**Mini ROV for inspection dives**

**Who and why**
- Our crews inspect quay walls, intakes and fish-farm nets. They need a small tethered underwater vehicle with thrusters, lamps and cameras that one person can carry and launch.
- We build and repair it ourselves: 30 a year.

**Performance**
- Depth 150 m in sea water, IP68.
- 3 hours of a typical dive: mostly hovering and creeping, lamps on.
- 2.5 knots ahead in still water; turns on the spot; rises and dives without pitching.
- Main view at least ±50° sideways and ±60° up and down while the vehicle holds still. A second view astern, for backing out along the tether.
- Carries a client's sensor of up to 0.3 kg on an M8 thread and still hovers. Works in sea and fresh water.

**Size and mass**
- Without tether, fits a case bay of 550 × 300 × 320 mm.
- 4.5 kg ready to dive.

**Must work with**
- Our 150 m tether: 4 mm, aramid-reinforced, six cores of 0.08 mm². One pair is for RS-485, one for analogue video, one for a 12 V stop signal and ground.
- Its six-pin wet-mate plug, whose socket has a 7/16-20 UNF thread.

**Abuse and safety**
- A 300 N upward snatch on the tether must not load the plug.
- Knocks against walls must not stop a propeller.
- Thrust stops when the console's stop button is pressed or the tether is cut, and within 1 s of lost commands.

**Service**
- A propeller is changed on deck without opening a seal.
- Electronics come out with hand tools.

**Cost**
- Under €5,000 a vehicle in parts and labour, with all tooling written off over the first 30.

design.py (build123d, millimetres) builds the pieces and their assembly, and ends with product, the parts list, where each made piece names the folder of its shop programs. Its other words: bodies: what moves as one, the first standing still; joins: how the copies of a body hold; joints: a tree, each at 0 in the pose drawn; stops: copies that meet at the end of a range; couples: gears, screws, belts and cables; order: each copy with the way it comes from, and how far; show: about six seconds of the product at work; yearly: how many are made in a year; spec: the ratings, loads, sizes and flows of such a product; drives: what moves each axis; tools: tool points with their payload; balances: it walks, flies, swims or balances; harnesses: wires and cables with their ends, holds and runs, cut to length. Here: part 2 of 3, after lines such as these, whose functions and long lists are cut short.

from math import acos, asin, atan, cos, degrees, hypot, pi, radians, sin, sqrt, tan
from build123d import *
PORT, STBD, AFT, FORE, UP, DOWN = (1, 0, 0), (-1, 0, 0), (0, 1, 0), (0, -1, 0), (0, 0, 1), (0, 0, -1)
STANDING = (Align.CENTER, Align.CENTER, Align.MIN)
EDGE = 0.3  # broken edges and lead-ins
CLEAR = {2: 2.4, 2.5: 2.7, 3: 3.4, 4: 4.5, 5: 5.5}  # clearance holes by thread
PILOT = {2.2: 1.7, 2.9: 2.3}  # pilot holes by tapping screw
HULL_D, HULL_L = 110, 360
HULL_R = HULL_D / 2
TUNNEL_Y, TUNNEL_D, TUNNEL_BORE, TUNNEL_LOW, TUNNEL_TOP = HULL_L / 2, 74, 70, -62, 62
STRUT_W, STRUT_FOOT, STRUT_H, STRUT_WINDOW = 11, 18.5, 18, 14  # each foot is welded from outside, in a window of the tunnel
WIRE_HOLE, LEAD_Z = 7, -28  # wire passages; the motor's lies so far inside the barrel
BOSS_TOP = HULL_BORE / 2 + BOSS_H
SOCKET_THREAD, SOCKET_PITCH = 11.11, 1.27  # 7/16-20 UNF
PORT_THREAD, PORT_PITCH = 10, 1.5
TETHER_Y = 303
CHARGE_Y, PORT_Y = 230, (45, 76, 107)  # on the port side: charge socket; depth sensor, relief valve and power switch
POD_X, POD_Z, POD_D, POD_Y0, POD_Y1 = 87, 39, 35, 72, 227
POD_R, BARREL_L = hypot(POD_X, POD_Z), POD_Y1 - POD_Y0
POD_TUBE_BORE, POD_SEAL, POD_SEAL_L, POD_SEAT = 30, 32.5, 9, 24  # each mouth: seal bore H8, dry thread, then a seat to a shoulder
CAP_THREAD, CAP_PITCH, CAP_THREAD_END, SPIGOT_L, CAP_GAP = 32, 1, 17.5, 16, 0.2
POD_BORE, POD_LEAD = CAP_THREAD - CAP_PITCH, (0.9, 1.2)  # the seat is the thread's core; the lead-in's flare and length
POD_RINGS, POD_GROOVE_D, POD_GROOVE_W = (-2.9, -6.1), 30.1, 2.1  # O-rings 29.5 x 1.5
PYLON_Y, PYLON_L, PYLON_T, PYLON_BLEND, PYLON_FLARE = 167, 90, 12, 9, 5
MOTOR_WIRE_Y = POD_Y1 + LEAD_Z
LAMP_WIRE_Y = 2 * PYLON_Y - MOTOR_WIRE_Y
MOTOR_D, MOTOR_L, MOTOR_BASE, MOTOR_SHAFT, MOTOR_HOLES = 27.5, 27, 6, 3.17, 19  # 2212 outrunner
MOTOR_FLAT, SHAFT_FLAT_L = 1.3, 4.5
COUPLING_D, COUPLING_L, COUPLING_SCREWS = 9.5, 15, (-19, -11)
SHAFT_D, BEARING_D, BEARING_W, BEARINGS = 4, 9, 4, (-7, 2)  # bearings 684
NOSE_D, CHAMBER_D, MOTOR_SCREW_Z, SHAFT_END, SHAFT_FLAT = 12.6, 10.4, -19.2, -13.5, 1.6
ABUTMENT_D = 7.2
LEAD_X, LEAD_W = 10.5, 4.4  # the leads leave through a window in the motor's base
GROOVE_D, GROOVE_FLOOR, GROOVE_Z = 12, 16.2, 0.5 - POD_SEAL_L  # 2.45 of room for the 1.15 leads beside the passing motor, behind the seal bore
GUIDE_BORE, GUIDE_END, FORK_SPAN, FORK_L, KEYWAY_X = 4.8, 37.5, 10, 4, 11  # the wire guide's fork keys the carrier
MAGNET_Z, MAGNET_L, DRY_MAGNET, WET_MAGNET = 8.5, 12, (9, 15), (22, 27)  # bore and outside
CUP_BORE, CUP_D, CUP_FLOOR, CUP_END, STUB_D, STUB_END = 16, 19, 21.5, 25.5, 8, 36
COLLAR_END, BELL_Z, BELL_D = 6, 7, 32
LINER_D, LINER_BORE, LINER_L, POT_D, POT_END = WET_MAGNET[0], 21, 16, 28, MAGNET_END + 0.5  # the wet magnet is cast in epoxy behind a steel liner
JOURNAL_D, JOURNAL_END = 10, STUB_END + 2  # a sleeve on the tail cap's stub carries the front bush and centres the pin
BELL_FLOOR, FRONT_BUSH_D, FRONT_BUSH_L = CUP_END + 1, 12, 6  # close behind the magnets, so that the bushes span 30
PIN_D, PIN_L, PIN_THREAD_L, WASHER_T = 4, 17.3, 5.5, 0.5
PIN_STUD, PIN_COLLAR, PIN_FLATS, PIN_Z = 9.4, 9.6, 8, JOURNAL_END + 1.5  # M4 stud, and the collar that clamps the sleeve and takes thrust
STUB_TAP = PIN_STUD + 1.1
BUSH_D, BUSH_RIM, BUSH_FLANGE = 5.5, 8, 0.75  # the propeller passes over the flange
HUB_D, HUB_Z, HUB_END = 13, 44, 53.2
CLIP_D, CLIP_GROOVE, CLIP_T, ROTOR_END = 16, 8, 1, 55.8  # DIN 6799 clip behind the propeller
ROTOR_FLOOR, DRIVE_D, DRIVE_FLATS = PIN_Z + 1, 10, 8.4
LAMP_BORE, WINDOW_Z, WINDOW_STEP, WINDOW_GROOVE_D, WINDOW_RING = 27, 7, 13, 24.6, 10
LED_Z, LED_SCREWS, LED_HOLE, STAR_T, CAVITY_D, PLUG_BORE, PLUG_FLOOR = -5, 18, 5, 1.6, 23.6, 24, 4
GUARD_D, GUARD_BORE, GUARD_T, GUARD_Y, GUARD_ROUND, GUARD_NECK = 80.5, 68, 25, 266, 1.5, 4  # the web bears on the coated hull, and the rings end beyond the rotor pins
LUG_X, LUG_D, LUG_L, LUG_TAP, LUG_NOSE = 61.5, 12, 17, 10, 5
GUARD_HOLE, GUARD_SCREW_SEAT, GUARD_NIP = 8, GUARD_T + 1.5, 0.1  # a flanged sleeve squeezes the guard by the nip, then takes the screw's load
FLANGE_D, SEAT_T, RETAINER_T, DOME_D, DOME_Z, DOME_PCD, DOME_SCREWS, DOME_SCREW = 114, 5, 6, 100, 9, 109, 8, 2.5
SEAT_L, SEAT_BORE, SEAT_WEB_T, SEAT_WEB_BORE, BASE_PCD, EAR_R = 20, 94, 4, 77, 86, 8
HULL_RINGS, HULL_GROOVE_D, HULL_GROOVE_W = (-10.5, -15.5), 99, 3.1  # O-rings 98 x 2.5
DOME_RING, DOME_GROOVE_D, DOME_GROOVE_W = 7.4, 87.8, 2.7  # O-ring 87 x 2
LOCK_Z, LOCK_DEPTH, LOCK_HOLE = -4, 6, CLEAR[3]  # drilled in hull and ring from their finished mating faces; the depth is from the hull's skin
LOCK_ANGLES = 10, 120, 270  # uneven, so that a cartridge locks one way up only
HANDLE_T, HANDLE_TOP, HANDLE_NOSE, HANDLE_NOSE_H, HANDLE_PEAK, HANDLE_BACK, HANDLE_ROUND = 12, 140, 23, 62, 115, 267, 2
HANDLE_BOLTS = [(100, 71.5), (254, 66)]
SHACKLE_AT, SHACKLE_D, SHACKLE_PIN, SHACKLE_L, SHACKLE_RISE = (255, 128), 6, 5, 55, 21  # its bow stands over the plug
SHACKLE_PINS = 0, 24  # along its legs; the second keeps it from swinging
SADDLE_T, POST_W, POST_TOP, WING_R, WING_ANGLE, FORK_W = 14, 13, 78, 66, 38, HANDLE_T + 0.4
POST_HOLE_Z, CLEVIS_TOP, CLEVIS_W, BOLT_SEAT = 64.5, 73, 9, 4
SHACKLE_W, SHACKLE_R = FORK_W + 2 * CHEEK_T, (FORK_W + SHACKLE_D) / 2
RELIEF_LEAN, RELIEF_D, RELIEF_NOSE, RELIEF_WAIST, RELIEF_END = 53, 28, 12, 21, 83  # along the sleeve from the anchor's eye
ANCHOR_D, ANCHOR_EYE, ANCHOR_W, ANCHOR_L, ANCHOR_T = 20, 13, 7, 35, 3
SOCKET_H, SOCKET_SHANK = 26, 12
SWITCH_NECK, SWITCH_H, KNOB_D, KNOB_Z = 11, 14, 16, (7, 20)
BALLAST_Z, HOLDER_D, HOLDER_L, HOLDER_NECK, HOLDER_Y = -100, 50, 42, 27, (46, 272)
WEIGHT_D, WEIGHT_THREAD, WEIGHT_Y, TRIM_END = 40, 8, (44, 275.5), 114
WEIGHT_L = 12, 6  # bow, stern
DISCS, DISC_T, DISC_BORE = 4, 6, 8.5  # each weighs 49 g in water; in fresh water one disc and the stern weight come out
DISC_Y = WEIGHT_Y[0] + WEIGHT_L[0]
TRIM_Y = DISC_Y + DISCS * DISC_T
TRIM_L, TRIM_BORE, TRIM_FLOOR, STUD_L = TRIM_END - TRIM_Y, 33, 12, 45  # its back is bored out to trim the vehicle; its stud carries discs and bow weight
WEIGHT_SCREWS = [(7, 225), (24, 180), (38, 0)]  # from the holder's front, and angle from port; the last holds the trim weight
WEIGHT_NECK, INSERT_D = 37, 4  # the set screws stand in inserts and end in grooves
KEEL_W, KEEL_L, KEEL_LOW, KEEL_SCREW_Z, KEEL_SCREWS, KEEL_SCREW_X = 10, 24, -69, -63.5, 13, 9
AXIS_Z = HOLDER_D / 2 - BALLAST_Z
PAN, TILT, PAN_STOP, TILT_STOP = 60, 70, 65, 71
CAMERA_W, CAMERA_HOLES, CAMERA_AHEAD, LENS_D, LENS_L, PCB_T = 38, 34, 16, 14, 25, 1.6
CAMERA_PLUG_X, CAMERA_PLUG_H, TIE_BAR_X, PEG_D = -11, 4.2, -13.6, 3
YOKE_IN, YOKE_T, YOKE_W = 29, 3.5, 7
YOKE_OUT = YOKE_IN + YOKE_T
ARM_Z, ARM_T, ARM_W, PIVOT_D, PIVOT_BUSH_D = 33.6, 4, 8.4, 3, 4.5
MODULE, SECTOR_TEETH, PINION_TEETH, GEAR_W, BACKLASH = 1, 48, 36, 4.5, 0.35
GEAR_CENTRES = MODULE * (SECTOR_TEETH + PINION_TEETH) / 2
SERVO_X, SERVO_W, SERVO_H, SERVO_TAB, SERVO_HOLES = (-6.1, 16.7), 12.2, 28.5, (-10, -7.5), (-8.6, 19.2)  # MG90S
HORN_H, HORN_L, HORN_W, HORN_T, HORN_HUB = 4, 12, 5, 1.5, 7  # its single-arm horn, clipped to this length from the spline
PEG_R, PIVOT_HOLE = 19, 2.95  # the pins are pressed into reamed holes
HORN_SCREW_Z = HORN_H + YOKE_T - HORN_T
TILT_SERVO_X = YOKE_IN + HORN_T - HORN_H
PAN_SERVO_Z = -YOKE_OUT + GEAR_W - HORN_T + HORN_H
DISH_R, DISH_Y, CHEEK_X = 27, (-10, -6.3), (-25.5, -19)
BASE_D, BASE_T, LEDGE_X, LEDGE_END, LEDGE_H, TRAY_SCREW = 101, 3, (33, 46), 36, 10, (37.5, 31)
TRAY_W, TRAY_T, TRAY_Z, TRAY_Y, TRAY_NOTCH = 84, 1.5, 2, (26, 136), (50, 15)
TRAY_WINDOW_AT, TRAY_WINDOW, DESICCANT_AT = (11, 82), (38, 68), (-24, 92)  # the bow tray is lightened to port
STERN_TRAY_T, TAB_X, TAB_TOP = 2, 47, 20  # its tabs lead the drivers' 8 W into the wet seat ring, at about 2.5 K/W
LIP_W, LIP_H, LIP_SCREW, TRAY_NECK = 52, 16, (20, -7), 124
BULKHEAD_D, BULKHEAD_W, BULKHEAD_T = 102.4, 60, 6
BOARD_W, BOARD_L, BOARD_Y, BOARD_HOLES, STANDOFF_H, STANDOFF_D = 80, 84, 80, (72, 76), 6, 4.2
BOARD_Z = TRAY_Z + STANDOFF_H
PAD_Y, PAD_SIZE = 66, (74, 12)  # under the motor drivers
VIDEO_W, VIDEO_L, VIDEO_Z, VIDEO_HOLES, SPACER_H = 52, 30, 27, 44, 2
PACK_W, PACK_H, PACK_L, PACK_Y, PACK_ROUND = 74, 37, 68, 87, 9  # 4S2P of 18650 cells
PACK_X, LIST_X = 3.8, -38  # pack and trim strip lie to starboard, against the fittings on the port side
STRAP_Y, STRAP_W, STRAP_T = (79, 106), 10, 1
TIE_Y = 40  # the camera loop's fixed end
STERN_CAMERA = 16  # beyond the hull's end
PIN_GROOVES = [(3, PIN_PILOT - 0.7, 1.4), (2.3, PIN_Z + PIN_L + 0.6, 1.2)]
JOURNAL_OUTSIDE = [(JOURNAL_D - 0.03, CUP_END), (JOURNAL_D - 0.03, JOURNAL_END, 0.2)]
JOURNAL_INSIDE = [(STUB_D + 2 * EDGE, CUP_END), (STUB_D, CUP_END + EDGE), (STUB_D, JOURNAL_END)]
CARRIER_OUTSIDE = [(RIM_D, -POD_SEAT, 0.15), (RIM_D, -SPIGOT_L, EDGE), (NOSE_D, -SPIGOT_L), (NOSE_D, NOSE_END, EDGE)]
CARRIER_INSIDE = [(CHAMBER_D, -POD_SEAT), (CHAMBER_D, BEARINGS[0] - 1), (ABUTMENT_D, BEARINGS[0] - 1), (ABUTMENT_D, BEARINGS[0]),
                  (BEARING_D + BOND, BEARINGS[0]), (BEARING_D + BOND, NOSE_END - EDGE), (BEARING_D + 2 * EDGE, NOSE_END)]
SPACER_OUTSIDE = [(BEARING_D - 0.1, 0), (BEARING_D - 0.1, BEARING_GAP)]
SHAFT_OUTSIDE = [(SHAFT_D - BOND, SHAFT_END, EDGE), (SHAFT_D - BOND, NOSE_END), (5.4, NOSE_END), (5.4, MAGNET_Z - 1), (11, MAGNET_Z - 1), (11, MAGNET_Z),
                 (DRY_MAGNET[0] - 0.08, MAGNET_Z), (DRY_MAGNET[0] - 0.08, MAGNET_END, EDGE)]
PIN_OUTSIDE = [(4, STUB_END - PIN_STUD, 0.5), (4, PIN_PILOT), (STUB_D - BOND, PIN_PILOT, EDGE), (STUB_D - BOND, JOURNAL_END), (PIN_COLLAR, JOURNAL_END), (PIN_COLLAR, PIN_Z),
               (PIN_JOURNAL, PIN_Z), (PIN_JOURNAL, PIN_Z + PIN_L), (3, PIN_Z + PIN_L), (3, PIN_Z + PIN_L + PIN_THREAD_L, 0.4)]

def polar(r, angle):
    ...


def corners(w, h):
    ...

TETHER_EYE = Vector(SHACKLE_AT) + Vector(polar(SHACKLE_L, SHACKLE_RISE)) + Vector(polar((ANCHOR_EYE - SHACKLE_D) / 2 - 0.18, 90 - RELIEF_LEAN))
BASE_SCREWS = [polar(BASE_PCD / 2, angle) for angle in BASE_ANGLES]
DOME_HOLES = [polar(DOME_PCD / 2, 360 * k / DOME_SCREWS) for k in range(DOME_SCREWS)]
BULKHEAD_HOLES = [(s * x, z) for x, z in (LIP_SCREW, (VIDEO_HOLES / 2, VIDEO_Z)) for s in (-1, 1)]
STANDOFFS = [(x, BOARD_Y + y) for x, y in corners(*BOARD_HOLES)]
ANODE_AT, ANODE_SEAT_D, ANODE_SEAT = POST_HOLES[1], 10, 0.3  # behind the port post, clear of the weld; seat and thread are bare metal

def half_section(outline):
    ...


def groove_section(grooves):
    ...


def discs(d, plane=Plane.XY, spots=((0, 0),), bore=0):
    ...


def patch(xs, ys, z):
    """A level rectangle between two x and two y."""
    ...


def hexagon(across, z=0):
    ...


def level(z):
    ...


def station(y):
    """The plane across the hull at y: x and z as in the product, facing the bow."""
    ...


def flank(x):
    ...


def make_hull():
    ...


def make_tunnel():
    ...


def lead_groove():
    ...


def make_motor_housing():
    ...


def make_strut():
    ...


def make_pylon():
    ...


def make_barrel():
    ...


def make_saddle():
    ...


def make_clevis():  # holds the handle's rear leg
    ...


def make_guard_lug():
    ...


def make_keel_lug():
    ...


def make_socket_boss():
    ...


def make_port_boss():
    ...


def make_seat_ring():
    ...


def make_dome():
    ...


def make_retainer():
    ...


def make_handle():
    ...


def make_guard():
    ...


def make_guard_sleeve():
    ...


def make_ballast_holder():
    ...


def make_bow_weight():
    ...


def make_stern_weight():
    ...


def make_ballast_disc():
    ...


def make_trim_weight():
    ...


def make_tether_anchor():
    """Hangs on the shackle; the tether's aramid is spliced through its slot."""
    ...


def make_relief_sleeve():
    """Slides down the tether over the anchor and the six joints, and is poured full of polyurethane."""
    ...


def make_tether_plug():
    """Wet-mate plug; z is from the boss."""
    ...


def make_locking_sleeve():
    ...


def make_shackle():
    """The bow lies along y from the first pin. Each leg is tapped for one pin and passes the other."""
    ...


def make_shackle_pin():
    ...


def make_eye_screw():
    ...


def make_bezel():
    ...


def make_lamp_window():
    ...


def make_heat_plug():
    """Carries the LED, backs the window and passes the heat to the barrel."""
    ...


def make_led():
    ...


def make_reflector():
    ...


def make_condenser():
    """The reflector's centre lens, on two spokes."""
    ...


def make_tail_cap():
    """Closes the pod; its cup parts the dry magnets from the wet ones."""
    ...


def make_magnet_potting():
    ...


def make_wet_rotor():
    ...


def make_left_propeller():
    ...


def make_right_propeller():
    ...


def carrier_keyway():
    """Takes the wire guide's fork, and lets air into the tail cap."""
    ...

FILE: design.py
def guide_funnel():
    """Leads the wires from the floor of the pod's groove round into the guide."""
    with BuildPart() as part:
        for d, x in ((WIRE_HOLE + 0.4, KEYWAY_X), (WIRE_HOLE + 0.4, GROOVE_FLOOR - 0.2), (GUIDE_BORE + 0.8, GROOVE_FLOOR + 0.4), (GUIDE_BORE - 0.2, GROOVE_FLOOR + 2)):
            add(discs(d, flank(x), [(0, LEAD_Z)]))
        loft(ruled=True)
        Box(2 * POD_D, LEAD_W, 2 * POD_D, mode=Mode.INTERSECT)
    return part.part


def make_wire_guide():
    """Lines the motor leads' way to the hull; they lie flat in the pod's groove, between the fork's tines, while the drive slides in or out."""
    with BuildPart() as part:
        extrude(discs(WIRE_HOLE - 0.2, Plane.YZ, [(0, LEAD_Z)]), GUIDE_END)
        Hole(POD_TUBE_BORE / 2 - 0.1, depth=POD_D)
        for wall, z, end in ((discs(POD_TUBE_BORE), -POD_SEAT - MOTOR_BASE, -POD_SEAT), (discs(POD_BORE), -POD_SEAT, FORK_L - POD_SEAT), (lead_groove(), LEAD_Z, FORK_L - POD_SEAT)):
            with BuildSketch(level(z)):
                add(wall)
                Circle(MOTOR_D / 2 + 0.2, mode=Mode.SUBTRACT)
                Rectangle(POD_D, FORK_SPAN, align=(Align.MIN, Align.CENTER), mode=Mode.INTERSECT)
                Rectangle(POD_D, LEAD_W, mode=Mode.SUBTRACT)
            extrude(amount=end - z)
        extrude(discs(GUIDE_BORE, Plane.YZ, [(0, LEAD_Z)]), GUIDE_END, mode=Mode.SUBTRACT)
        add(guide_funnel(), mode=Mode.SUBTRACT)
    return part.part


def make_motor_carrier():
    screws = [(0, s * MOTOR_HOLES / 2) for s in (-1, 1)]
    with BuildPart() as part:
        revolve(half_section(CARRIER_OUTSIDE), Axis.Z)
        revolve(half_section(CARRIER_INSIDE), Axis.Z, mode=Mode.SUBTRACT)
        extrude(carrier_keyway(), POD_SEAT, mode=Mode.SUBTRACT)
        with Locations(*screws):
            Hole(CLEAR[3] / 2)
        extrude(discs(6, level(MOTOR_SCREW_Z), screws), POD_SEAT, mode=Mode.SUBTRACT)
        extrude(discs(4, Plane.YZ, [(0, COUPLING_SCREWS[1])]), NOSE_D, mode=Mode.SUBTRACT)  # for the set screw's key
    return part.part


def make_bearing_spacer():
    with BuildPart() as part:
        revolve(half_section(SPACER_OUTSIDE), Axis.Z)
        Hole(ABUTMENT_D / 2)
    return part.part


def make_motor_stator():
    with BuildPart() as part:
        back = -POD_SEAT - MOTOR_BASE
        revolve(half_section([(22, back - 15, 1), (22, back - 3, 1), (9, back - 3), (9, back), (MOTOR_D, back), (MOTOR_D, -POD_SEAT, 0.5)]), Axis.Z)
        Hole(MOTOR_SHAFT / 2 + 0.03)
        extrude(discs(3, level(-POD_SEAT), [(0, s * MOTOR_HOLES / 2) for s in (-1, 1)]), -5, mode=Mode.SUBTRACT)
        extrude(patch((LEAD_X, MOTOR_D), (-LEAD_W / 2, LEAD_W / 2), back), MOTOR_BASE - 1.5, mode=Mode.SUBTRACT)
    return part.part


def make_motor_rotor():
    with BuildPart() as part:
        back, rim = -POD_SEAT - MOTOR_L, -POD_SEAT - MOTOR_BASE - 0.5
        revolve(half_section([(MOTOR_D, back, 1.5), (MOTOR_D, rim), (22.6, rim), (22.6, back + 3), (MOTOR_SHAFT, back + 3), (MOTOR_SHAFT, -16.5, EDGE)]), Axis.Z)
        extrude(patch((MOTOR_FLAT, 3), (-3, 3), -POD_SEAT + 2), 8, mode=Mode.SUBTRACT)
    return part.part


def make_coupling():
    start, end = BEARINGS[0] - COUPLING_L, BEARINGS[0]
    with BuildPart() as part:
        revolve(half_section([(COUPLING_D, start, EDGE), (COUPLING_D, end - 1.6, EDGE), (5.4, end - 1.6), (5.4, end)]), Axis.Z)
        revolve(groove_section([(COUPLING_D - 0.8, sum(COUPLING_SCREWS) / 2, 2)]), Axis.Z, mode=Mode.SUBTRACT)
        extrude(discs(MOTOR_SHAFT + 0.03, level(start)), 6, mode=Mode.SUBTRACT)
        extrude(discs(SHAFT_D + 0.01, level(end)), -7, mode=Mode.SUBTRACT)
        extrude(discs(2.5, Plane.YZ, [(0, z) for z in COUPLING_SCREWS]), COUPLING_D, mode=Mode.SUBTRACT)
    return part.part


def make_magnet_shaft():
    with BuildPart() as part:
        revolve(half_section(SHAFT_OUTSIDE), Axis.Z)
        extrude(patch((SHAFT_FLAT, SHAFT_D), (-SHAFT_D, SHAFT_D), SHAFT_END), SHAFT_FLAT_L, mode=Mode.SUBTRACT)
    return part.part


def make_rotor_pin():
    with BuildPart() as part:
        revolve(half_section(PIN_OUTSIDE), Axis.Z)
        revolve(groove_section(PIN_GROOVES), Axis.Z, mode=Mode.SUBTRACT)
        for s in (-1, 1):
            extrude(patch((s * PIN_FLATS / 2, s * PIN_COLLAR), (-PIN_COLLAR, PIN_COLLAR), JOURNAL_END), PIN_Z - JOURNAL_END, mode=Mode.SUBTRACT)
    return part.part


def make_journal_sleeve():
    with BuildPart() as part:
        revolve(half_section(JOURNAL_OUTSIDE), Axis.Z)
        revolve(half_section(JOURNAL_INSIDE), Axis.Z, mode=Mode.SUBTRACT)
    return part.part


# ---- Camera head


def gear_outline(teeth, phase, z):
    """Involute teeth of 20 degrees, the first one's middle at phase."""
    pitch = MODULE * teeth / 2
    base, root, tip = pitch * cos(radians(20)), pitch - 1.25 * MODULE, pitch + MODULE

    def half(r):
        roll = acos(min(base / r, 1))
        return degrees((pi * MODULE - BACKLASH) / (4 * pitch) + tan(radians(20)) - radians(20) - tan(roll) + roll)

    with BuildSketch(level(z)) as sketch:
        with BuildLine():
            for k in range(teeth):
                middle, step = phase + 360 * k / teeth, 360 / teeth
                for s in (-1, 1):
                    ThreePointArc(*(polar(r, middle + s * half(r)) for r in (root, pitch, tip)))
                Line(polar(tip, middle - half(tip)), polar(tip, middle + half(tip)))
                Line(polar(root, middle + half(root)), polar(root, middle + step - half(root)))
        make_face()
    return sketch.sketch


def horn_outline(plane, play=0.0):
    with BuildSketch(plane) as sketch:
        Circle((HORN_HUB + play) / 2)
        with Locations((HORN_L / 2, 0)):
            SlotOverall(HORN_L + play, HORN_W + play)
    return sketch.sketch


def base_ring():
    """What both bases share: the ring on the seat's web, and the ledges for the tray."""
    with BuildPart() as part:
        extrude(discs(BASE_D, station(SEAT_L), bore=SEAT_WEB_BORE), -BASE_T)
        extrude(discs(CLEAR[3], station(SEAT_L), BASE_SCREWS), -BASE_T, mode=Mode.SUBTRACT)
        for s in (-1, 1):
            extrude(patch([s * x for x in LEDGE_X], (SEAT_L, LEDGE_END), TRAY_Z), -LEDGE_H)
            extrude(discs(PILOT[2.9], level(TRAY_Z), [(s * TRAY_SCREW[0], TRAY_SCREW[1])]), -LEDGE_H, mode=Mode.SUBTRACT)
    return part.part


def make_camera_base():
    servo_y, shelf = GEAR_CENTRES - DOME_Z, PAN_SERVO_Z - SERVO_TAB[1]
    with BuildPart() as part:
        add(base_ring())
        for s, edge in zip((-1, 1), SERVO_X):
            extrude(patch((-ARM_W / 2, ARM_W / 2), (-DOME_Z, SEAT_L), s * ARM_Z), s * ARM_T)
            extrude(patch((-ARM_W, ARM_W), (SEAT_L, SEAT_L + BASE_T), s * ARM_Z), s * 2 * ARM_T)
            extrude(discs(ARM_W, level(s * ARM_Z), [(0, -DOME_Z)]), s * ARM_T)
            extrude(patch((edge + s * EDGE, s * 44), (servo_y - 7, servo_y + 7), shelf), -7)
            extrude(patch((s * 30, s * 44), (SEAT_L, servo_y), shelf), -7)
        extrude(patch((-2, 2), (SEAT_L, TIE_Y + 5), ARM_Z), 3)  # tie bar
        with Locations((0, -DOME_Z)):
            Hole(PIVOT_BUSH_D / 2)
        extrude(discs(PILOT[2.2], level(shelf), [(x, servo_y) for x in SERVO_HOLES]), -7, mode=Mode.SUBTRACT)
    return part.part


def make_yoke():
    peg_angle = PAN_STOP + degrees(asin((ARM_W + PEG_D) / 2 / PEG_R))
    with BuildPart() as part:
        extrude(gear_outline(SECTOR_TEETH, 90, -YOKE_OUT), GEAR_W)
        split(bisect_by=Plane.XZ, keep=Keep.BOTTOM)
        with BuildSketch(Plane.XZ):
            RectangleRounded(2 * YOKE_OUT, 2 * YOKE_OUT, 14 + YOKE_T)
            RectangleRounded(2 * YOKE_IN, 2 * YOKE_IN, 14, mode=Mode.SUBTRACT)
        extrude(amount=YOKE_W / 2, both=True)
        extrude(discs(PEG_D, level(-YOKE_OUT), [polar(PEG_R, 90 + s * peg_angle) for s in (-1, 1)]), -3.5)  # pan stops
        horn = Plane((YOKE_IN, 0, 0), x_dir=UP, z_dir=PORT)
        extrude(horn_outline(horn, 5), YOKE_T)
        extrude(horn_outline(horn, 0.3), HORN_T, mode=Mode.SUBTRACT)
        extrude(discs(10, flank(-YOKE_OUT)), YOKE_T)
        extrude(discs(PEG_D, flank(-YOKE_IN - 1), [(0, s * PEG_R) for s in (-1, 1)]), 7.5)  # tilt stops
        extrude(discs(CLEAR[2], Plane.YZ), YOKE_OUT, mode=Mode.SUBTRACT)
        extrude(discs(PIVOT_BUSH_D, Plane.YZ), -YOKE_OUT, mode=Mode.SUBTRACT)
        Hole(PIVOT_HOLE / 2)
    return part.part


def make_pinion():
    with BuildPart() as part:
        extrude(gear_outline(PINION_TEETH, 180 / PINION_TEETH, HORN_H - HORN_T), GEAR_W)
        extrude(horn_outline(level(HORN_H), 0.3), -HORN_T, mode=Mode.SUBTRACT)
        extrude(discs(5, level(HORN_SCREW_Z)), GEAR_W, mode=Mode.SUBTRACT)
        Hole(CLEAR[2] / 2)
    return part.part


def camera_posts(foot, top):
    spots = corners(CAMERA_HOLES, CAMERA_HOLES)
    with BuildPart() as part:
        extrude(discs(4.6, station(foot), spots, bore=PILOT[2.2]), foot - top)
    return part.part


def make_cradle():
    tail = 90 - TILT_STOP - degrees(asin(PEG_D / 2 / PEG_R))
    with BuildPart() as part:
        Sphere(DISH_R, rotation=(90, 0, 0))
        extrude(discs(3 * DISH_R, station(DISH_Y[1])), DISH_Y[1] - DISH_Y[0], mode=Mode.INTERSECT)
        add(camera_posts(DISH_Y[1], -CAMERA_AHEAD))
        extrude(discs(11, station(0), [(CAMERA_PLUG_X, 0)]), CAMERA_AHEAD, mode=Mode.SUBTRACT)
        with BuildSketch(flank(CHEEK_X[0])):
            half = [polar(PEG_R + 2, tail), polar(PEG_R - 4, tail), (0, 4), (DISH_Y[1] - 1, 6)]
            Polygon(*half, *((y, -z) for y, z in reversed(half)), align=None)
            Circle(4.5)
            Circle(PIVOT_HOLE / 2, mode=Mode.SUBTRACT)
        extrude(amount=CHEEK_X[1] - CHEEK_X[0])
        extrude(patch((CHEEK_X[1], TIE_BAR_X), (-5, -2.5), -1.5), 3)
        extrude(patch((TIE_BAR_X - 2.5, TIE_BAR_X), (-5, 4), -1.5), 3)  # tie bar
        with BuildSketch(flank(TILT_SERVO_X + SERVO_TAB[0])):
            for z in SERVO_HOLES:
                with Locations((-2, z)):
                    Rectangle(11, 4.6)
                with Locations((0, z)):
                    Circle(PILOT[2.2] / 2, mode=Mode.SUBTRACT)
        extrude(amount=-7)
    return part.part


def make_stern_base():
    plate = DISH_Y[1] + CAMERA_AHEAD - STERN_CAMERA
    with BuildPart() as part:
        add(base_ring())
        split(bisect_by=level(TRAY_Z), keep=Keep.BOTTOM)
        for s in (-1, 1):
            extrude(patch((s * LEDGE_X[0], s * (ARM_Z + ARM_T)), (plate, SEAT_L), TRAY_Z), -LEDGE_H)
        with BuildSketch(station(plate)):
            Circle(DISH_R)
            with Locations((0, TRAY_Z - LEDGE_H / 2)):
                Rectangle(2 * (ARM_Z + ARM_T), LEDGE_H)
            with Locations((CAMERA_PLUG_X, 0)):
                Circle(5.5, mode=Mode.SUBTRACT)
        extrude(amount=BASE_T)
        add(camera_posts(plate - BASE_T, -STERN_CAMERA))
    return part.part


def make_camera():
    """A 38 mm board camera with an M12 lens."""
    with BuildPart() as part:
        with BuildSketch():
            RectangleRounded(CAMERA_W, CAMERA_W, 1.5)
            with GridLocations(CAMERA_HOLES, CAMERA_HOLES, 2, 2):
                Circle(CLEAR[2] / 2, mode=Mode.SUBTRACT)
        extrude(amount=PCB_T)
        with Locations((0, 0, PCB_T)):
            Box(16, 16, 3.5, align=STANDING)
            with GridLocations(27, 9, 2, 3):
                Box(5, 5, 1, align=STANDING)
        revolve(half_section([(LENS_D, PCB_T), (LENS_D, 10), (12, 10), (12, LENS_L - 4), (LENS_D, LENS_L - 4), (LENS_D, LENS_L, 0.6), (10, LENS_L), (7, LENS_L - 1)]), Axis.Z)
        extrude(patch((CAMERA_PLUG_X - 2.2, CAMERA_PLUG_X + 2.2), (-4, 4), 0), -CAMERA_PLUG_H)  # JST GH socket
    return part.part


def make_servo_case():
    across = (-SERVO_W / 2, SERVO_W / 2)
    with BuildPart() as part:
        extrude(patch(SERVO_X, across, -SERVO_H), SERVO_H - 4)
        fillet(part.edges().filter_by(Axis.Z), 1)
        extrude(patch((SERVO_HOLES[0] - 2.1, SERVO_HOLES[1] + 2.1), across, SERVO_TAB[0]), SERVO_TAB[1] - SERVO_TAB[0])
        extrude(discs(SERVO_W - 0.4), -4)
        extrude(discs(5.5, spots=[(6.5, 0)]), -4)
        extrude(discs(4.86), -6, mode=Mode.SUBTRACT)
        with Locations(*((x, 0) for x in SERVO_HOLES)):
            Hole(CLEAR[2] / 2)
    return part.part


def make_servo_output():
    with BuildPart() as part:
        extrude(discs(4.8, level(HORN_H)), -HORN_H - 5.95)
        extrude(discs(HORN_HUB, level(HORN_H)), EDGE - HORN_H)
        extrude(horn_outline(level(HORN_H)), -HORN_T)
        extrude(discs(2, level(HORN_H)), -5, mode=Mode.SUBTRACT)
    return part.part




def tray_outline(end):
    """The tray in plan, with its neck running on to end."""
    with BuildSketch() as sketch:
        add(patch((-TRAY_W / 2, TRAY_W / 2), (TRAY_Y[0], TRAY_NECK), 0))
        add(patch((-LIP_W / 2, LIP_W / 2), (TRAY_NECK, end), 0))
        with Locations((0, TRAY_Y[0])):
            Rectangle(TRAY_NOTCH[0], 2 * TRAY_NOTCH[1], mode=Mode.SUBTRACT)
        fillet(sketch.vertices().filter_by(lambda v: v.Y < end - 1), 2)
        with Locations(*STANDOFFS):
            Circle(STANDOFF_D / 2, mode=Mode.SUBTRACT)
        for s in (-1, 1):
            with Locations((s * TRAY_SCREW[0], TRAY_SCREW[1])):
                Circle(CLEAR[3] / 2, mode=Mode.SUBTRACT)
            with Locations(*((PACK_X + s * (PACK_W / 2 + 10), y) for y in STRAP_Y)):
                RectangleRounded(20 + 2 * EDGE, STRAP_W + 2, 0.8, mode=Mode.SUBTRACT)
    return sketch.sketch


def bent_edge(y, t, way, end):
    """A right-angle bend from the tray's edge at y with its leg to the height end: aft and down, or forward and up."""
    with BuildSketch(Plane.YZ) as sketch:
        centre = TRAY_Z + t / 2 - 1.5 * way * t
        with Locations(Location((y, centre), 90 - 90 * way)):
            Circle(2 * t)
            Circle(t, mode=Mode.SUBTRACT)
            Rectangle(LIP_H, LIP_H, align=Align.MIN, mode=Mode.INTERSECT)
            with Locations((t, 0)):
                Rectangle(t, abs(end - centre), align=(Align.MIN, Align.MAX))
    return sketch.sketch


def bent_tray(t):
    bend = TRAY_Y[1] - 2 * t
    with BuildPart() as part:
        with BuildSketch(level(TRAY_Z)):
            add(tray_outline(bend))
        extrude(amount=t)
        extrude(bent_edge(bend, t, 1, TRAY_Z + t - LIP_H), LIP_W / 2, both=True)
        extrude(discs(CLEAR[3], station(TRAY_Y[1]), BULKHEAD_HOLES[:2]), t, mode=Mode.SUBTRACT)
    return part.part


def tray_window():
    with BuildSketch() as sketch:
        with Locations(TRAY_WINDOW_AT):
            RectangleRounded(*TRAY_WINDOW, 4)
    return sketch.sketch


def make_tray():
    with BuildPart() as part:
        add(bent_tray(TRAY_T))
        extrude(tray_window(), TRAY_Z + TRAY_T, mode=Mode.SUBTRACT)
    return part.part


def tab_outline(end):
    """The stern tray's two tabs in plan, running on to end."""
    with BuildSketch() as sketch:
        for s in (-1, 1):
            add(patch((s * TRAY_NOTCH[0] / 2, s * TAB_X), (end, LEDGE_END), 0))
            with Locations((s * TRAY_SCREW[0], TRAY_SCREW[1])):
                Circle(CLEAR[3] / 2, mode=Mode.SUBTRACT)
    return sketch.sketch


def make_stern_tray():
    """The cold plate of the drivers and the battery: its tabs are screwed to the seat ring on thermal paste."""
    bend = SEAT_L + 2 * STERN_TRAY_T
    with BuildPart() as part:
        extrude(bent_edge(bend, STERN_TRAY_T, -1, TAB_TOP), TAB_X, both=True)
        Box(TRAY_NOTCH[0], HULL_D, HULL_D, mode=Mode.SUBTRACT)
        with BuildSketch(level(TRAY_Z)):
            add(tab_outline(bend))
        extrude(amount=STERN_TRAY_T)
        add(bent_tray(STERN_TRAY_T))
        extrude(discs(CLEAR[3], station(SEAT_L), BASE_SCREWS[:2]), -STERN_TRAY_T, mode=Mode.SUBTRACT)
    return part.part


def bulkhead_outline():
    with BuildSketch() as sketch:
        Circle(BULKHEAD_D / 2)
        Rectangle(BULKHEAD_W, BULKHEAD_D + 1, mode=Mode.INTERSECT)
        fillet(sketch.vertices(), 4)
        with Locations((0, LEAD_Z)):
            RectangleRounded(44, 26, 8, mode=Mode.SUBTRACT)
        with Locations((0, TRAY_Z)):  # open to the top, so that it slides past the tether socket's lead
            RectangleRounded(32, BULKHEAD_D, 8, align=(Align.CENTER, Align.MIN), mode=Mode.SUBTRACT)
        fillet(sketch.vertices().group_by(Axis.Y)[-1], 2)
    return sketch.sketch


def make_bulkhead():
    with BuildPart() as part:
        extrude(bulkhead_outline(), BULKHEAD_T)
        with Locations(*BULKHEAD_HOLES):
            Hole(1.5)
    return part.part


def bare_board(width, length, holes):
    with BuildPart() as part:
        Box(width, length, PCB_T, align=STANDING)
        with Locations(*holes):
            Hole(1.6)
    return part.part


def make_control_board():
    return bare_board(BOARD_W, BOARD_L, corners(*BOARD_HOLES))


def make_power_board():
    return bare_board(BOARD_W, BOARD_L, corners(*BOARD_HOLES))


def make_video_board():
    return bare_board(VIDEO_W, VIDEO_L, [(s * VIDEO_HOLES / 2, 0) for s in (-1, 1)])


def make_battery():
    with BuildPart() as part:
        with BuildSketch(Plane.XZ):
            RectangleRounded(PACK_W, PACK_H, PACK_ROUND, align=(Align.CENTER, Align.MAX))
        extrude(amount=PACK_L / 2, both=True)
    return part.part

def make_strap():
    with BuildPart() as part:
        for grow, mode in ((STRAP_T, Mode.ADD), (0, Mode.SUBTRACT)):
            with BuildSketch(Plane.XZ) as loop:
                with Locations((0, (STERN_TRAY_T - PACK_H) / 2)):
                    Rectangle(PACK_W + 2 * grow, PACK_H + STERN_TRAY_T + 2 * grow)
                fillet(loop.vertices().group_by(Axis.Y)[0], PACK_ROUND + grow)
            extrude(amount=STRAP_W / 2, both=True, mode=mode)
    return part.part


def make_block(length, width, height):
    with BuildPart() as part:
        Box(length, width, height, align=STANDING)
        fillet(part.edges().filter_by(Axis.Z), 2)
    return part.part


# ---- Fittings and standard parts


def fitting(thread, body):
    """A bulkhead fitting: threaded shank, hexagon with a face groove for an O-ring 13 x 1.5, and its body."""
    with BuildPart() as part:
        extrude(hexagon(19), 6)
        extrude(discs(16.6, bore=12.4), 1.2, mode=Mode.SUBTRACT)
        revolve(half_section([(thread, -SOCKET_SHANK, 0.6), (thread, 6), *body]), Axis.Z)
    return part.part


def make_socket():
    return fitting(SOCKET_THREAD, [(16, 6), (16, 20), (15, 20), (15, SOCKET_H, 0.5)])


def make_depth_sensor():
    return fitting(PORT_THREAD, [(14, 6), (14, 9, 0.5), (4, 9), (4, 7)])


def make_relief_valve():
    return fitting(PORT_THREAD, [(16, 6), (16, 11, 0.5), (12, 11), (12, 12), (16, 12), (16, 15, 1)])


def make_power_switch():
    return fitting(PORT_THREAD, [(SWITCH_NECK, 6), (SWITCH_NECK, SWITCH_H, 0.5)])


def make_switch_knob():
    with BuildPart() as part:
        revolve(half_section([(KNOB_D, KNOB_Z[0], 0.5), (KNOB_D, KNOB_Z[1], 1)]), Axis.Z)
        extrude(discs(SWITCH_NECK + 0.1), SWITCH_H + 0.05, mode=Mode.SUBTRACT)
        with PolarLocations(KNOB_D / 2 + 1, 8):
            Hole(2)
    return part.part


def make_socket_cap():
    with BuildPart() as part:
        revolve(half_section([(20, 10, 0.5), (20, SOCKET_H + 3, 1.5)]), Axis.Z)
        extrude(discs(16), SOCKET_H, mode=Mode.SUBTRACT)
    return part.part


def make_anode():
    with BuildPart() as part:
        extrude(hexagon(8), 16)
        extrude(discs(5), -8)
    return part.part


def make_ring(bore, outside, height):
    with BuildPart() as part:
        extrude(discs(outside, bore=bore), height)
    return part.part


def make_bush(bore, seat, rim, length):
    outside = seat + 0.04  # as sold, for pressing into an H7 seat
    with BuildPart() as part:
        revolve(half_section([(outside, BUSH_FLANGE - length, EDGE), (outside, 0), (rim, 0), (rim, BUSH_FLANGE)]), Axis.Z)
        Hole(bore / 2 + 0.02)
    return part.part


def make_o_ring(bore, cord):
    with BuildPart() as part:
        Torus((bore + cord) / 2, cord / 2)
    return part.part


def make_cap_screw(d, length):
    """ISO 4762"""
    head = {2: 3.8, 4: 7}[d]
    with BuildPart() as part:
        revolve(half_section([(d, -length, 0.12 * d), (d, 0), (head, 0), (head, d, 0.1 * d)]), Axis.Z)
        extrude(hexagon(0.75 * d, d), -0.55 * d, mode=Mode.SUBTRACT)
    return part.part


def make_button_screw(length, d=3):
    """ISO 7380"""
    head, top = {2.5: 4.7, 3: 5.7}[d], 0.55 * d
    with BuildPart() as part:
        revolve(half_section([(d, -length, 0.12 * d), (d, 0), (head, 0), (head, 0.1 * d), (0.8 * head, 2 * top / 3), (0.45 * head, top)]), Axis.Z)
        extrude(hexagon(d - 1, top), -d / 3, mode=Mode.SUBTRACT)
    return part.part


def make_clip():
    """DIN 6799"""
    with BuildPart() as part:
        extrude(discs(CLIP_D, bore=CLIP_GROOVE), CLIP_T)
        extrude(patch((0, CLIP_D), (-0.425 * CLIP_GROOVE, 0.425 * CLIP_GROOVE), 0), CLIP_T, mode=Mode.SUBTRACT)
    return part.part


def make_tapping_screw(d, length):
    with BuildPart() as part:
        revolve(half_section([(0.2 * d, -length), (d, 0.8 * d - length), (d, 0), (1.9 * d, 0), (1.9 * d, 0.83 * d, d / 3)]), Axis.Z)
    return part.part


def make_set_screw(d, length):
    """ISO 4026"""
    with BuildPart() as part:
        revolve(half_section([(d, -length, 0.12 * d), (d, 0)]), Axis.Z)
        extrude(hexagon(d / 2), -d / 2, mode=Mode.SUBTRACT)
    return part.part


def make_stud():
    with BuildPart() as part:
        revolve(half_section([(WEIGHT_THREAD, -STUD_L, 0.6), (WEIGHT_THREAD, 0)]), Axis.Z)
    return part.part


def make_insert():
    with BuildPart() as part:
        extrude(discs(INSERT_D, bore=3), -4)
    return part.part


def make_locknut():
    """ISO 10511 M3"""
    with BuildPart() as part:
        extrude(hexagon(5.5), 2.4)
        revolve(half_section([(5.2, 0), (5.2, 4, 0.4)]), Axis.Z)
        Hole(1.5)
    return part.part


# ---- Places


def place(x, y, z, way=UP, side=None):
    """A place in the vehicle, with the piece's z along way and its x along side."""
    return Plane((x, y, z + AXIS_Z), x_dir=side or (AFT if way[0] else PORT), z_dir=way).location


def aim(x, y, z, way, side=None):
    """The same within another place."""
    return place(x, y, z - AXIS_Z, way, side)


PODS = [(-POD_X, POD_Z), (-POD_X, -POD_Z), (POD_X, POD_Z), (POD_X, -POD_Z)]  # starboard upper and lower, port upper and lower
DRIVES = [*(place(x, POD_Y1, z, AFT, (-x, 0, -z)) for x, z in PODS), place(0, TUNNEL_Y, 0, UP, AFT)]
BLADES = [(0, 0, 1), (-1, 0, 1), (0, 0, 1), (0, 0, 1)]
ROTORS = [*(place(x, POD_Y1, z, AFT, way) for (x, z), way in zip(PODS, BLADES)), place(0, TUNNEL_Y, 0)]
LAMPS = [place(x, POD_Y0, z, FORE) for x, z in PODS]
ENDS = [place(0, 0, 0, FORE), place(0, HULL_L, 0, AFT, STBD)]
BAYS = BOW, STERN = [place(0, 0, 0), place(0, HULL_L, 0, UP, STBD)]
TRAYS = [(BOW, TRAY_T), (STERN, STERN_TRAY_T)]
SIDES = [place(0, GUARD_Y, 0, AFT, side) for side in (STBD, PORT)]
SOCKETS = [place(0, TETHER_Y, BOSS_TOP), place(BOSS_TOP, CHARGE_Y, 0, PORT)]
PORTS = [place(BOSS_TOP, y, 0, PORT) for y in PORT_Y]
SHACKLE = place(0, *SHACKLE_AT) * Rot(SHACKLE_RISE, 0, 0)
RELIEF = place(0, TETHER_EYE.X, TETHER_EYE.Y) * Rot(-RELIEF_LEAN, 0, 0)
HEAD = place(0, -DOME_Z, 0)
SERVOS = [HEAD * aim(0, GEAR_CENTRES, PAN_SERVO_Z, DOWN), HEAD * aim(TILT_SERVO_X, 0, 0, PORT, UP)]
CAMERAS = [HEAD * aim(0, -CAMERA_AHEAD, 0, FORE), ENDS[1] * Pos(0, 0, STERN_CAMERA)]
LOCKS = [end * aim(0, 0, LOCK_Z, (*polar(1, angle), 0), UP) for end in ENDS for angle in LOCK_ANGLES]
GROMMETS = [drive * aim(POD_TUBE_BORE / 2, 0, LAMP_WIRE_Y - POD_Y1, PORT) for drive in DRIVES[:4]]
PASSAGES = [place(0, y, 0, (x, 0, z)) * Pos(0, 0, HULL_R - 3) for y in (MOTOR_WIRE_Y, LAMP_WIRE_Y) for x, z in PODS]
INSERTS = [place(0, y + behind, BALLAST_Z) * Rot(0, 90 - angle, 0) for y in HOLDER_Y for behind, angle in WEIGHT_SCREWS]  # the stern's last two are spare
VIDEO = STERN * aim(0, TRAY_Y[1] - SPACER_H, VIDEO_Z, FORE)


def along(places, *steps):
    return [at * Pos(0, 0, z) for at in places for z in steps]


if __name__ == "__main__":
    assembly = Compound(children=[
        place(0, 0, 0, AFT) * make_hull(),  # Hull-1
        DRIVES[4] * make_tunnel(),  # Tunnel-1
        DRIVES[4] * make_motor_housing(),  # Motor housing-1
        *[place(0, TUNNEL_Y, LEAD_Z - STRUT_H / 2, UP, side) for side in (PORT, STBD)] * make_strut(),  # Strut
        *[place(0, PYLON_Y, 0, (x, 0, z)) for x, z in PODS] * make_pylon(),  # Pylon
        *DRIVES[:4] * make_barrel(),  # Barrel
        place(0, HANDLE_BOLTS[0][0] + SADDLE_T / 2, 0, FORE) * make_saddle(),  # Saddle-1
        place(0, HANDLE_BOLTS[1][0] + SADDLE_T / 2, 0, FORE) * make_clevis(),  # Clevis-1
        *[side * Pos(0, 0, -LUG_L) * Rot(0, 0, -90) for side in SIDES] * make_guard_lug(),  # Guard lug
        *[place(0, y + (HOLDER_L + KEEL_L) / 2, 0, FORE) for y in HOLDER_Y] * make_keel_lug(),  # Keel lug
        *SOCKETS * make_socket_boss(),  # Socket boss
        *PORTS * make_port_boss(),  # Port boss
        ENDS[0] * make_seat_ring(),  # Seat ring-1
        ENDS[1] * make_seat_ring(),  # Stern seat ring-1
        *[end * Pos(0, 0, DOME_Z) for end in ENDS] * make_dome(),  # Dome
        ENDS[0] * Pos(0, 0, SEAT_T) * make_retainer(),  # Retainer-1
        ENDS[1] * Pos(0, 0, SEAT_T) * make_retainer(),  # Stern retainer-1
        place(-HANDLE_T / 2, 0, 0, PORT) * make_handle(),  # Handle-1
        *SIDES * make_guard(),  # Guard
        *[side * Pos(LUG_X, 0, 0) for side in SIDES] * make_guard_sleeve(),  # Guard sleeve
        *[place(0, y + HOLDER_L, 0, FORE) for y in HOLDER_Y] * make_ballast_holder(),  # Ballast holder
        place(0, WEIGHT_Y[0], BALLAST_Z, AFT) * make_bow_weight(),  # Bow weight-1
        place(0, WEIGHT_Y[1], BALLAST_Z, AFT) * make_stern_weight(),  # Stern weight-1
        place(0, TRIM_Y, BALLAST_Z, AFT) * make_trim_weight(),  # Trim weight-1
        place(0, TRIM_Y + TRIM_FLOOR, BALLAST_Z, AFT) * make_stud(),  # Ballast stud-1
        *[place(0, DISC_Y + k * DISC_T, BALLAST_Z, AFT) for k in range(DISCS)] * make_ballast_disc(),  # Ballast disc
        SOCKETS[0] * make_tether_plug(),  # Tether plug-1
        RELIEF * aim(-ANCHOR_T / 2, 0, 0, PORT, UP) * make_tether_anchor(),  # Tether anchor-1
        SOCKETS[0] * make_locking_sleeve(),  # Locking sleeve-1
        RELIEF * make_relief_sleeve(),  # Relief sleeve-1
        SHACKLE * make_shackle(),  # Shackle-1
        *[SHACKLE * aim(s * SHACKLE_W / 2, y, 0, (s, 0, 0), UP) for s, y in zip((-1, 1), SHACKLE_PINS)] * make_shackle_pin(),  # Shackle pin
        place(0, HULL_L + LOCK_Z, -HULL_R, DOWN) * make_eye_screw(),  # Eye screw-1
        *LAMPS * make_bezel(),  # Bezel
        *LAMPS * make_lamp_window(),  # Lamp window
        *LAMPS * make_heat_plug(),  # Heat plug
        *[lamp * Pos(0, 0, LED_Z) for lamp in LAMPS] * make_led(),  # LED
        *LAMPS * make_reflector(),  # Reflector
        *LAMPS * make_condenser(),  # Condenser
        *DRIVES * make_tail_cap(),  # Tail cap
        *ROTORS * make_wet_rotor(),  # Wet rotor
        *[ROTORS[k] for k in (0, 3)] * make_left_propeller(),  # Left propeller
        *[ROTORS[k] for k in (1, 2, 4)] * make_right_propeller(),  # Right propeller
        *along(ROTORS, HUB_END + 0.05) * make_clip(),  # Propeller clip
        *DRIVES * make_wire_guide(),  # Wire guide
        *DRIVES * make_motor_carrier(),  # Motor carrier
        *DRIVES * make_motor_stator(),  # Motor stator
        *DRIVES * make_motor_rotor(),  # Motor rotor
        *[drive * Pos(0, s * MOTOR_HOLES / 2, MOTOR_SCREW_Z) for drive in DRIVES for s in (-1, 1)] * make_button_screw(8),  # Motor screw
        *DRIVES * make_coupling(),  # Oldham coupling
        *[drive * aim(flat + 3, 0, z, PORT) for drive in DRIVES for flat, z in zip((MOTOR_FLAT, SHAFT_FLAT), COUPLING_SCREWS)] * make_set_screw(2.5, 3),  # Coupling screw
        *DRIVES * make_magnet_shaft(),  # Magnet shaft
        *along(DRIVES, *BEARINGS) * make_ring(5.7, BEARING_D, BEARING_W),  # Bearing outer ring
        *along(DRIVES, *BEARINGS) * make_ring(SHAFT_D, 5.6, BEARING_W),  # Bearing inner ring
        *along(DRIVES, BEARINGS[0] + BEARING_W) * make_bearing_spacer(),  # Bearing spacer
        *along(DRIVES, MAGNET_Z) * make_ring(*DRY_MAGNET, MAGNET_L),  # Dry magnet
        *along(ROTORS, MAGNET_Z) * make_ring(*WET_MAGNET, MAGNET_L),  # Wet magnet
        *ROTORS * make_magnet_potting(),  # Magnet potting
        *along(ROTORS, BELL_Z) * make_ring(LINER_BORE, LINER_D, LINER_L),  # Magnet liner
        *DRIVES * make_rotor_pin(),  # Rotor pin
        *DRIVES * make_journal_sleeve(),  # Journal sleeve
        *along(ROTORS, BELL_FLOOR) * make_ring(JOURNAL_D + 0.04, FRONT_BUSH_D + 0.04, FRONT_BUSH_L),  # Front bush
        *[rotor * aim(0, 0, z, way) for rotor in ROTORS for z, way in ((ROTOR_FLOOR, DOWN), (ROTOR_END, UP))] * make_bush(PIN_D, BUSH_D, BUSH_RIM, 6),  # Rotor bush
        *along(DRIVES, PIN_Z + PIN_L) * make_ring(3.2, 7, WASHER_T),  # Thrust washer
        *along(DRIVES, PIN_Z + PIN_L + WASHER_T) * make_locknut(),  # Locknut
        *along(DRIVES + LAMPS, *POD_RINGS) * make_o_ring(29.5, 1.5),  # Pod O-ring
        *along(LAMPS, WINDOW_RING) * make_o_ring(24, 1.5),  # Window O-ring
        *[lamp * Pos(s * LED_SCREWS / 2, 0, LED_Z + STAR_T) for lamp in LAMPS for s in (-1, 1)] * make_cap_screw(2, 5),  # LED screw
        *(GROMMETS + PASSAGES) * make_ring(5, WIRE_HOLE, 3),  # Grommet
        *along(ENDS, *HULL_RINGS) * make_o_ring(98, 2.5),  # Hull O-ring
        *along(ENDS, DOME_RING) * make_o_ring(87, 2),  # Dome O-ring
        *[end * Pos(x, y, SEAT_T + RETAINER_T) for end in ENDS for x, y in DOME_HOLES] * make_button_screw(10, DOME_SCREW),  # Dome screw
        *along(LOCKS[:-1], HULL_R) * make_set_screw(3, LOCK_DEPTH),  # Locking screw
        SOCKETS[0] * make_socket(),  # Tether socket-1
        SOCKETS[1] * make_socket(),  # Charge socket-1
        SOCKETS[1] * make_socket_cap(),  # Socket cap-1
        PORTS[0] * make_depth_sensor(),  # Depth sensor-1
        PORTS[1] * make_relief_valve(),  # Relief valve-1
        PORTS[2] * make_power_switch(),  # Power switch-1
        PORTS[2] * make_switch_knob(),  # Switch knob-1
        *along(SOCKETS + PORTS, 0.6) * make_o_ring(13, 1.5),  # Port O-ring
        place(ANODE_AT[0], HANDLE_BOLTS[0][0] + SADDLE_T / 2 - ANODE_SEAT, ANODE_AT[1], AFT) * make_anode(),  # Anode-1
        *[place(-FORK_W / 2 - CLEVIS_W, y, z, STBD) for y, z in HANDLE_BOLTS] * make_cap_screw(4, 30),  # Handle screw
        *[side * Pos(LUG_X, 0, GUARD_SCREW_SEAT) for side in SIDES] * make_cap_screw(4, 35),  # Guard screw
        *[place(KEEL_SCREW_X, y + (HOLDER_L + s * KEEL_SCREWS) / 2, KEEL_SCREW_Z, PORT) for y in HOLDER_Y for s in (-1, 1)] * make_cap_screw(4, 12),  # Holder screw
        *along(INSERTS, HOLDER_D / 2 - 0.5) * make_insert(),  # Weight insert
        *[at * Pos(0, 0, d / 2 + 6) for at, d in zip(INSERTS, (WEIGHT_NECK, WEIGHT_D - 0.2, WEIGHT_NECK, WEIGHT_NECK))] * make_set_screw(3, 6),  # Weight screw
        BOW * make_camera_base(),  # Camera base-1
        HEAD * make_yoke(),  # Yoke-1
        HEAD * make_cradle(),  # Cradle-1
        SERVOS[0] * make_pinion(),  # Pinion-1
        *SERVOS * make_servo_case(),  # Servo case
        *SERVOS * make_servo_output(),  # Servo output
        *along(SERVOS, HORN_SCREW_Z) * make_cap_screw(2, 5),  # Horn screw
        *[servo * aim(x, 0, z, way) for servo, z, way in zip(SERVOS, SERVO_TAB, (DOWN, UP)) for x in SERVO_HOLES] * make_tapping_screw(2.2, 9.5),  # Servo screw
        *[HEAD * at for at in (aim(0, 0, ARM_Z, DOWN), aim(0, 0, -ARM_Z, UP), aim(-YOKE_IN, 0, 0, PORT))] * make_bush(PIVOT_D, PIVOT_BUSH_D, 7.5, 4),  # Pivot bush
        *[HEAD * aim(0, 0, s * YOKE_IN, (0, 0, s)) for s in (1, -1)] * make_ring(0, PIVOT_D, 8),  # Pan pin
        HEAD * aim(CHEEK_X[1], 0, 0, STBD) * make_ring(0, PIVOT_D, 14),  # Tilt pin-1
        *CAMERAS * make_camera(),  # Camera
        *[camera * Pos(x, y, PCB_T) for camera in CAMERAS for x, y in corners(CAMERA_HOLES, CAMERA_HOLES)] * make_tapping_screw(2.2, 6.5),  # Camera screw
        STERN * make_stern_base(),  # Stern base-1
        *[bay * aim(x, SEAT_L + (STERN_TRAY_T if bay is STERN and z > 0 else BASE_T), z, AFT) for bay in BAYS for x, z in BASE_SCREWS] * make_button_screw(6),  # Base screw
        BOW * make_tray(),  # Tray-1
        STERN * make_stern_tray(),  # Stern tray-1
        *[bay * Pos(s * TRAY_SCREW[0], TRAY_SCREW[1], TRAY_Z + t) for bay, t in TRAYS for s in (-1, 1)] * make_tapping_screw(2.9, 9.5),  # Tray screw
        *[bay * aim(0, TRAY_Y[1] + BULKHEAD_T, 0, FORE) for bay in BAYS] * make_bulkhead(),  # Bulkhead
        *[bay * aim(x, TRAY_Y[1] - t, z, FORE) for bay, t in TRAYS for x, z in BULKHEAD_HOLES[:2]] * make_button_screw(8),  # Bulkhead screw
        *[bay * Pos(x, y, TRAY_Z) for bay in BAYS for x, y in STANDOFFS] * make_ring(3, STANDOFF_D, STANDOFF_H),  # Standoff
        BOW * Pos(0, BOARD_Y, BOARD_Z) * make_control_board(),  # Control board-1
        STERN * Pos(0, BOARD_Y, BOARD_Z) * make_power_board(),  # Power board-1
        *[bay * Pos(x, y, BOARD_Z + PCB_T) for bay in BAYS for x, y in STANDOFFS] * make_button_screw(6),  # Board screw
        STERN * Pos(0, PAD_Y, TRAY_Z + STERN_TRAY_T) * make_block(*PAD_SIZE, STANDOFF_H - STERN_TRAY_T),  # Thermal pad-1
        VIDEO * make_video_board(),  # Video board-1
        *[VIDEO * Pos(s * VIDEO_HOLES / 2, 0, -SPACER_H) for s in (-1, 1)] * make_ring(3.2, 6, SPACER_H),  # Spacer
        *[VIDEO * Pos(s * VIDEO_HOLES / 2, 0, PCB_T) for s in (-1, 1)] * make_button_screw(10),  # Video board screw
        STERN * Pos(PACK_X, PACK_Y, TRAY_Z) * make_battery(),  # Battery-1
        *[STERN * Pos(PACK_X, y, TRAY_Z) for y in STRAP_Y] * make_strap(),  # Battery strap
        BOW * aim(*DESICCANT_AT, TRAY_Z, DOWN) * make_block(30, 45, 6),  # Desiccant-1
        BOW * aim(LIST_X, LEDGE_END + 16, TRAY_Z, DOWN) * make_block(19, 30, 15),  # Trim strip-1
    ])


# ---- Product

ALU, POM, STAINLESS = "aluminium 6061-T6", "acetal (POM)", "stainless steel 316"
YELLOW, BLACK, ANODISED = "#f2cb12 paint", "black plastic", "black anodised"
MOTOR = "brushless outrunner motor 2212, 400 KV, 14.4 V 60 W, sensorless"
SERVO = "micro servo MG90S 5 V 0.2 N m, 250:1 with potentiometer"
OPTIC = "LED reflector optic 23 mm, 60 degrees"
PLUG = "wet-mate cable plug, 6 pins, with moulded lead and locking sleeve"
SWITCH = "sealed rotary on-off switch, M10 bulkhead, 30 bar, 26 V 5 A, with detents and leads"
THRUSTERS = ["starboard upper propeller", "starboard lower propeller", "port upper propeller", "port lower propeller", "vertical propeller"]
# Like hands lie diagonally, so that the propellers' torques cancel on each side, in a turn as well as straight ahead.
PROPELLERS = ["Left propeller-1", "Right propeller-1", "Right propeller-2", "Left propeller-2", "Right propeller-3"]


def spot(frame, x=0, y=0, z=0):
    return [round(v, 3) for v in (frame * Pos(x, y, z)).position]


def heading(frame, way=UP):
    return [round(v, 6) for v in (frame * Pos(*way)).position - frame.position]


def copies(name, count, group=0):
    """The copies of the given group, where each group has count of them."""
    return [f"{name}-{group * count + k + 1}" for k in range(count)]


def thread(male, d, pitch, start, end):
    return {"male": male, "d": d, "pitch": pitch, "from": start, "to": end}


def unit(name, material, finish, grams, *threads):
    return {"bought": name, "material": material, "finish": finish, "grams": grams, "threads": list(threads)}


def put(names, way, travel=30):
    return {"put": [names] if isinstance(names, str) else names, "from": list(way), "travel": travel}


def group(name, first, *steps):
    return {"group": name, "steps": [{"put": [first] if isinstance(first, str) else first}, *steps]}


MADE = {
    (ALU, YELLOW): ["Hull", "Tunnel", "Motor housing", "Strut", "Pylon", "Barrel", "Saddle", "Clevis", "Guard lug", "Keel lug", "Socket boss", "Port boss",
                    "Stern seat ring", "Stern retainer"],
    (ALU, ANODISED): ["Seat ring", "Bezel", "Guard sleeve"],
    (ALU, "dark grey anodised"): ["Retainer"],
    (ALU, "aluminium"): ["Heat plug", "Motor carrier", "Bearing spacer"],
    ("aluminium 5052-H32", "aluminium"): ["Tray"],
    ("aluminium 1050-H14", "aluminium"): ["Stern tray"],
    ("acrylic", "clear"): ["Dome", "Lamp window"],
    ("HDPE", BLACK): ["Handle"],
    ("ABS", BLACK): ["Guard"],
    (POM, BLACK): ["Ballast holder", "Tail cap", "Wet rotor", "Bulkhead"],
    (STAINLESS, "stainless steel"): ["Bow weight", "Stern weight", "Ballast disc", "Rotor pin", "Journal sleeve", "Magnet liner"],
    (STAINLESS, "dark stainless steel"): ["Tether anchor", "Shackle"],
    ("phosphor bronze", "bronze"): ["Trim weight"],
    ("stainless steel 430", "stainless steel"): ["Magnet shaft"],
    ("PA12", BLACK): ["Left propeller", "Right propeller", "Relief sleeve", "Wire guide", "Camera base", "Yoke", "Cradle", "Pinion", "Stern base"],
    ("FR4", "green"): ["Control board", "Power board", "Video board"],
}
pieces = {name: {"folder": name.lower().replace(" ", "_"), "material": material, "finish": finish} for (material, finish), names in MADE.items() for name in names}
MOUTH_THREAD = thread(False, CAP_THREAD, CAP_PITCH, [0, 0, -POD_SEAL_L], [0, 0, -CAP_THREAD_END])
pieces["Motor housing"]["threads"] = [MOUTH_THREAD]
pieces["Barrel"]["threads"] = [MOUTH_THREAD, thread(False, CAP_THREAD, CAP_PITCH, [0, 0, POD_SEAL_L - BARREL_L], [0, 0, CAP_THREAD_END - BARREL_L])]
pieces["Bezel"]["threads"] = [thread(True, CAP_THREAD, CAP_PITCH, [0, 0, -SPIGOT_L], [0, 0, -POD_SEAL_L - 1])]
pieces["Tail cap"]["threads"] = [*pieces["Bezel"]["threads"], thread(False, 4, 0.7, [0, 0, STUB_END], [0, 0, STUB_END - STUB_TAP])]
pieces["Rotor pin"]["threads"] = [thread(True, d, pitch, [0, 0, z], [0, 0, z + run]) for d, pitch, z, run in ((4, 0.7, STUB_END, -PIN_STUD), (3, 0.5, PIN_Z + PIN_L, PIN_THREAD_L))]
pieces["Shackle"]["threads"] = [thread(False, SHACKLE_PIN, 0.8, [s * FORK_W / 2, y, 0], [s * SHACKLE_W / 2, y, 0]) for s, y in zip((1, -1), SHACKLE_PINS)]
pieces["Trim weight"]["threads"] = [thread(False, WEIGHT_THREAD, 1.25, [0, 0, 0], [0, 0, TRIM_FLOOR])]
pieces["Bow weight"]["threads"] = [thread(False, WEIGHT_THREAD, 1.25, [0, 0, 0], [0, 0, WEIGHT_L[0]])]
SOCKET_THREADS = thread(True, SOCKET_THREAD, SOCKET_PITCH, [0, 0, 0], [0, 0, -SOCKET_SHANK]), thread(True, 16, 2, [0, 0, 6], [0, 0, 20])
PORT_SHANK = thread(True, PORT_THREAD, PORT_PITCH, [0, 0, 0], [0, 0, -SOCKET_SHANK])
SLEEVE_THREAD = thread(False, 16, 2, [0, 0, 10], [0, 0, 20])
pieces |= {
    "Motor stator": unit(MOTOR, "steel", "copper", 28, *(thread(False, 3, 0.5, [0, s * MOTOR_HOLES / 2, -POD_SEAT], [0, s * MOTOR_HOLES / 2, -POD_SEAT - 5]) for s in (-1, 1))),
    "Motor rotor": unit(MOTOR, "steel", "blackened steel", 26),
    "Oldham coupling": unit("Oldham coupling 9.5 x 15, bores 3.17 and 4", "aluminium", "aluminium", 2.5, *(thread(False, 2.5, 0.45, [COUPLING_D / 2, 0, z], [MOTOR_FLAT, 0, z]) for z in COUPLING_SCREWS)),
    "Dry magnet": unit("six-pole NdFeB ring magnet 15 x 9 x 12", "neodymium", "nickel", 10),
    "Wet magnet": unit("six-pole NdFeB ring magnet 27 x 22 x 12, epoxy-coated", "neodymium", BLACK, 17),
    "Front bush": unit("polymer plain bearing 10 x 12 x 6", "PPS-GF40", "grey plastic", 0.35),
    "Rotor bush": unit("flanged polymer plain bearing 4 x 5.5 x 6, flange 8", "PPS-GF40", "grey plastic", 0.15),  # all bushes are of a self-lubricating bearing polymer
    "Pivot bush": unit("flanged polymer plain bearing 3 x 4.5 x 4", "PPS-GF40", "grey plastic", 0.1),
    "LED": unit("white power LED 3 V 3 W on a 20 mm star", "aluminium", "white paint", 1.5),
    "Reflector": unit(OPTIC, "PC", "chrome", 0.6),
    "Condenser": unit(OPTIC, "PC", "white plastic", 0.3),
    "Magnet potting": unit("marine epoxy potting compound", "resin", BLACK, 1.4),
    "Grommet": unit("rubber sleeve grommet 5 x 7 x 3", "rubber CR", "black rubber", 0.1),
    "Trim strip": unit("self-adhesive zinc trim weights 19 x 30, 10 g each", "zinc", "zinc", 60),  # not steel, for the compass above them
    "Camera": unit("colour board camera 38 x 38, 5 V 0.6 W, M12 lens", "FR4", BLACK, 14),
    "Servo case": unit(SERVO, "ABS", BLACK, 12),
    "Servo output": unit(SERVO, "PA6", "white plastic", 1.4, thread(False, 2, 0.4, [0, 0, HORN_H], [0, 0, HORN_H - 5])),
    "Battery": unit("lithium-ion battery pack 14.4 V 7 Ah 100 Wh, with 30 A protection board, temperature cut-off and thermistor lead", "PVC", "blue plastic", 400),
    "Battery strap": unit("hook and loop strap 10 x 250", "fabric", "black fabric", 2),
    "Thermal pad": unit("thermal gap pad 74 x 12 x 4.5, 3 W/mK", "silicone", "grey rubber", 10),  # drawn squeezed by a tenth
    "Desiccant": unit("silica gel sachet 5 g, self-adhesive", "card", "white paper", 6),
    "Spacer": unit("nylon spacer 3.2 x 6 x 2", "PA6", "white plastic", 0.1),
    "Tether socket": unit("wet-mate bulkhead connector, 6 pins, 7/16-20 UNF, with leads", STAINLESS, "stainless steel", 35, *SOCKET_THREADS),
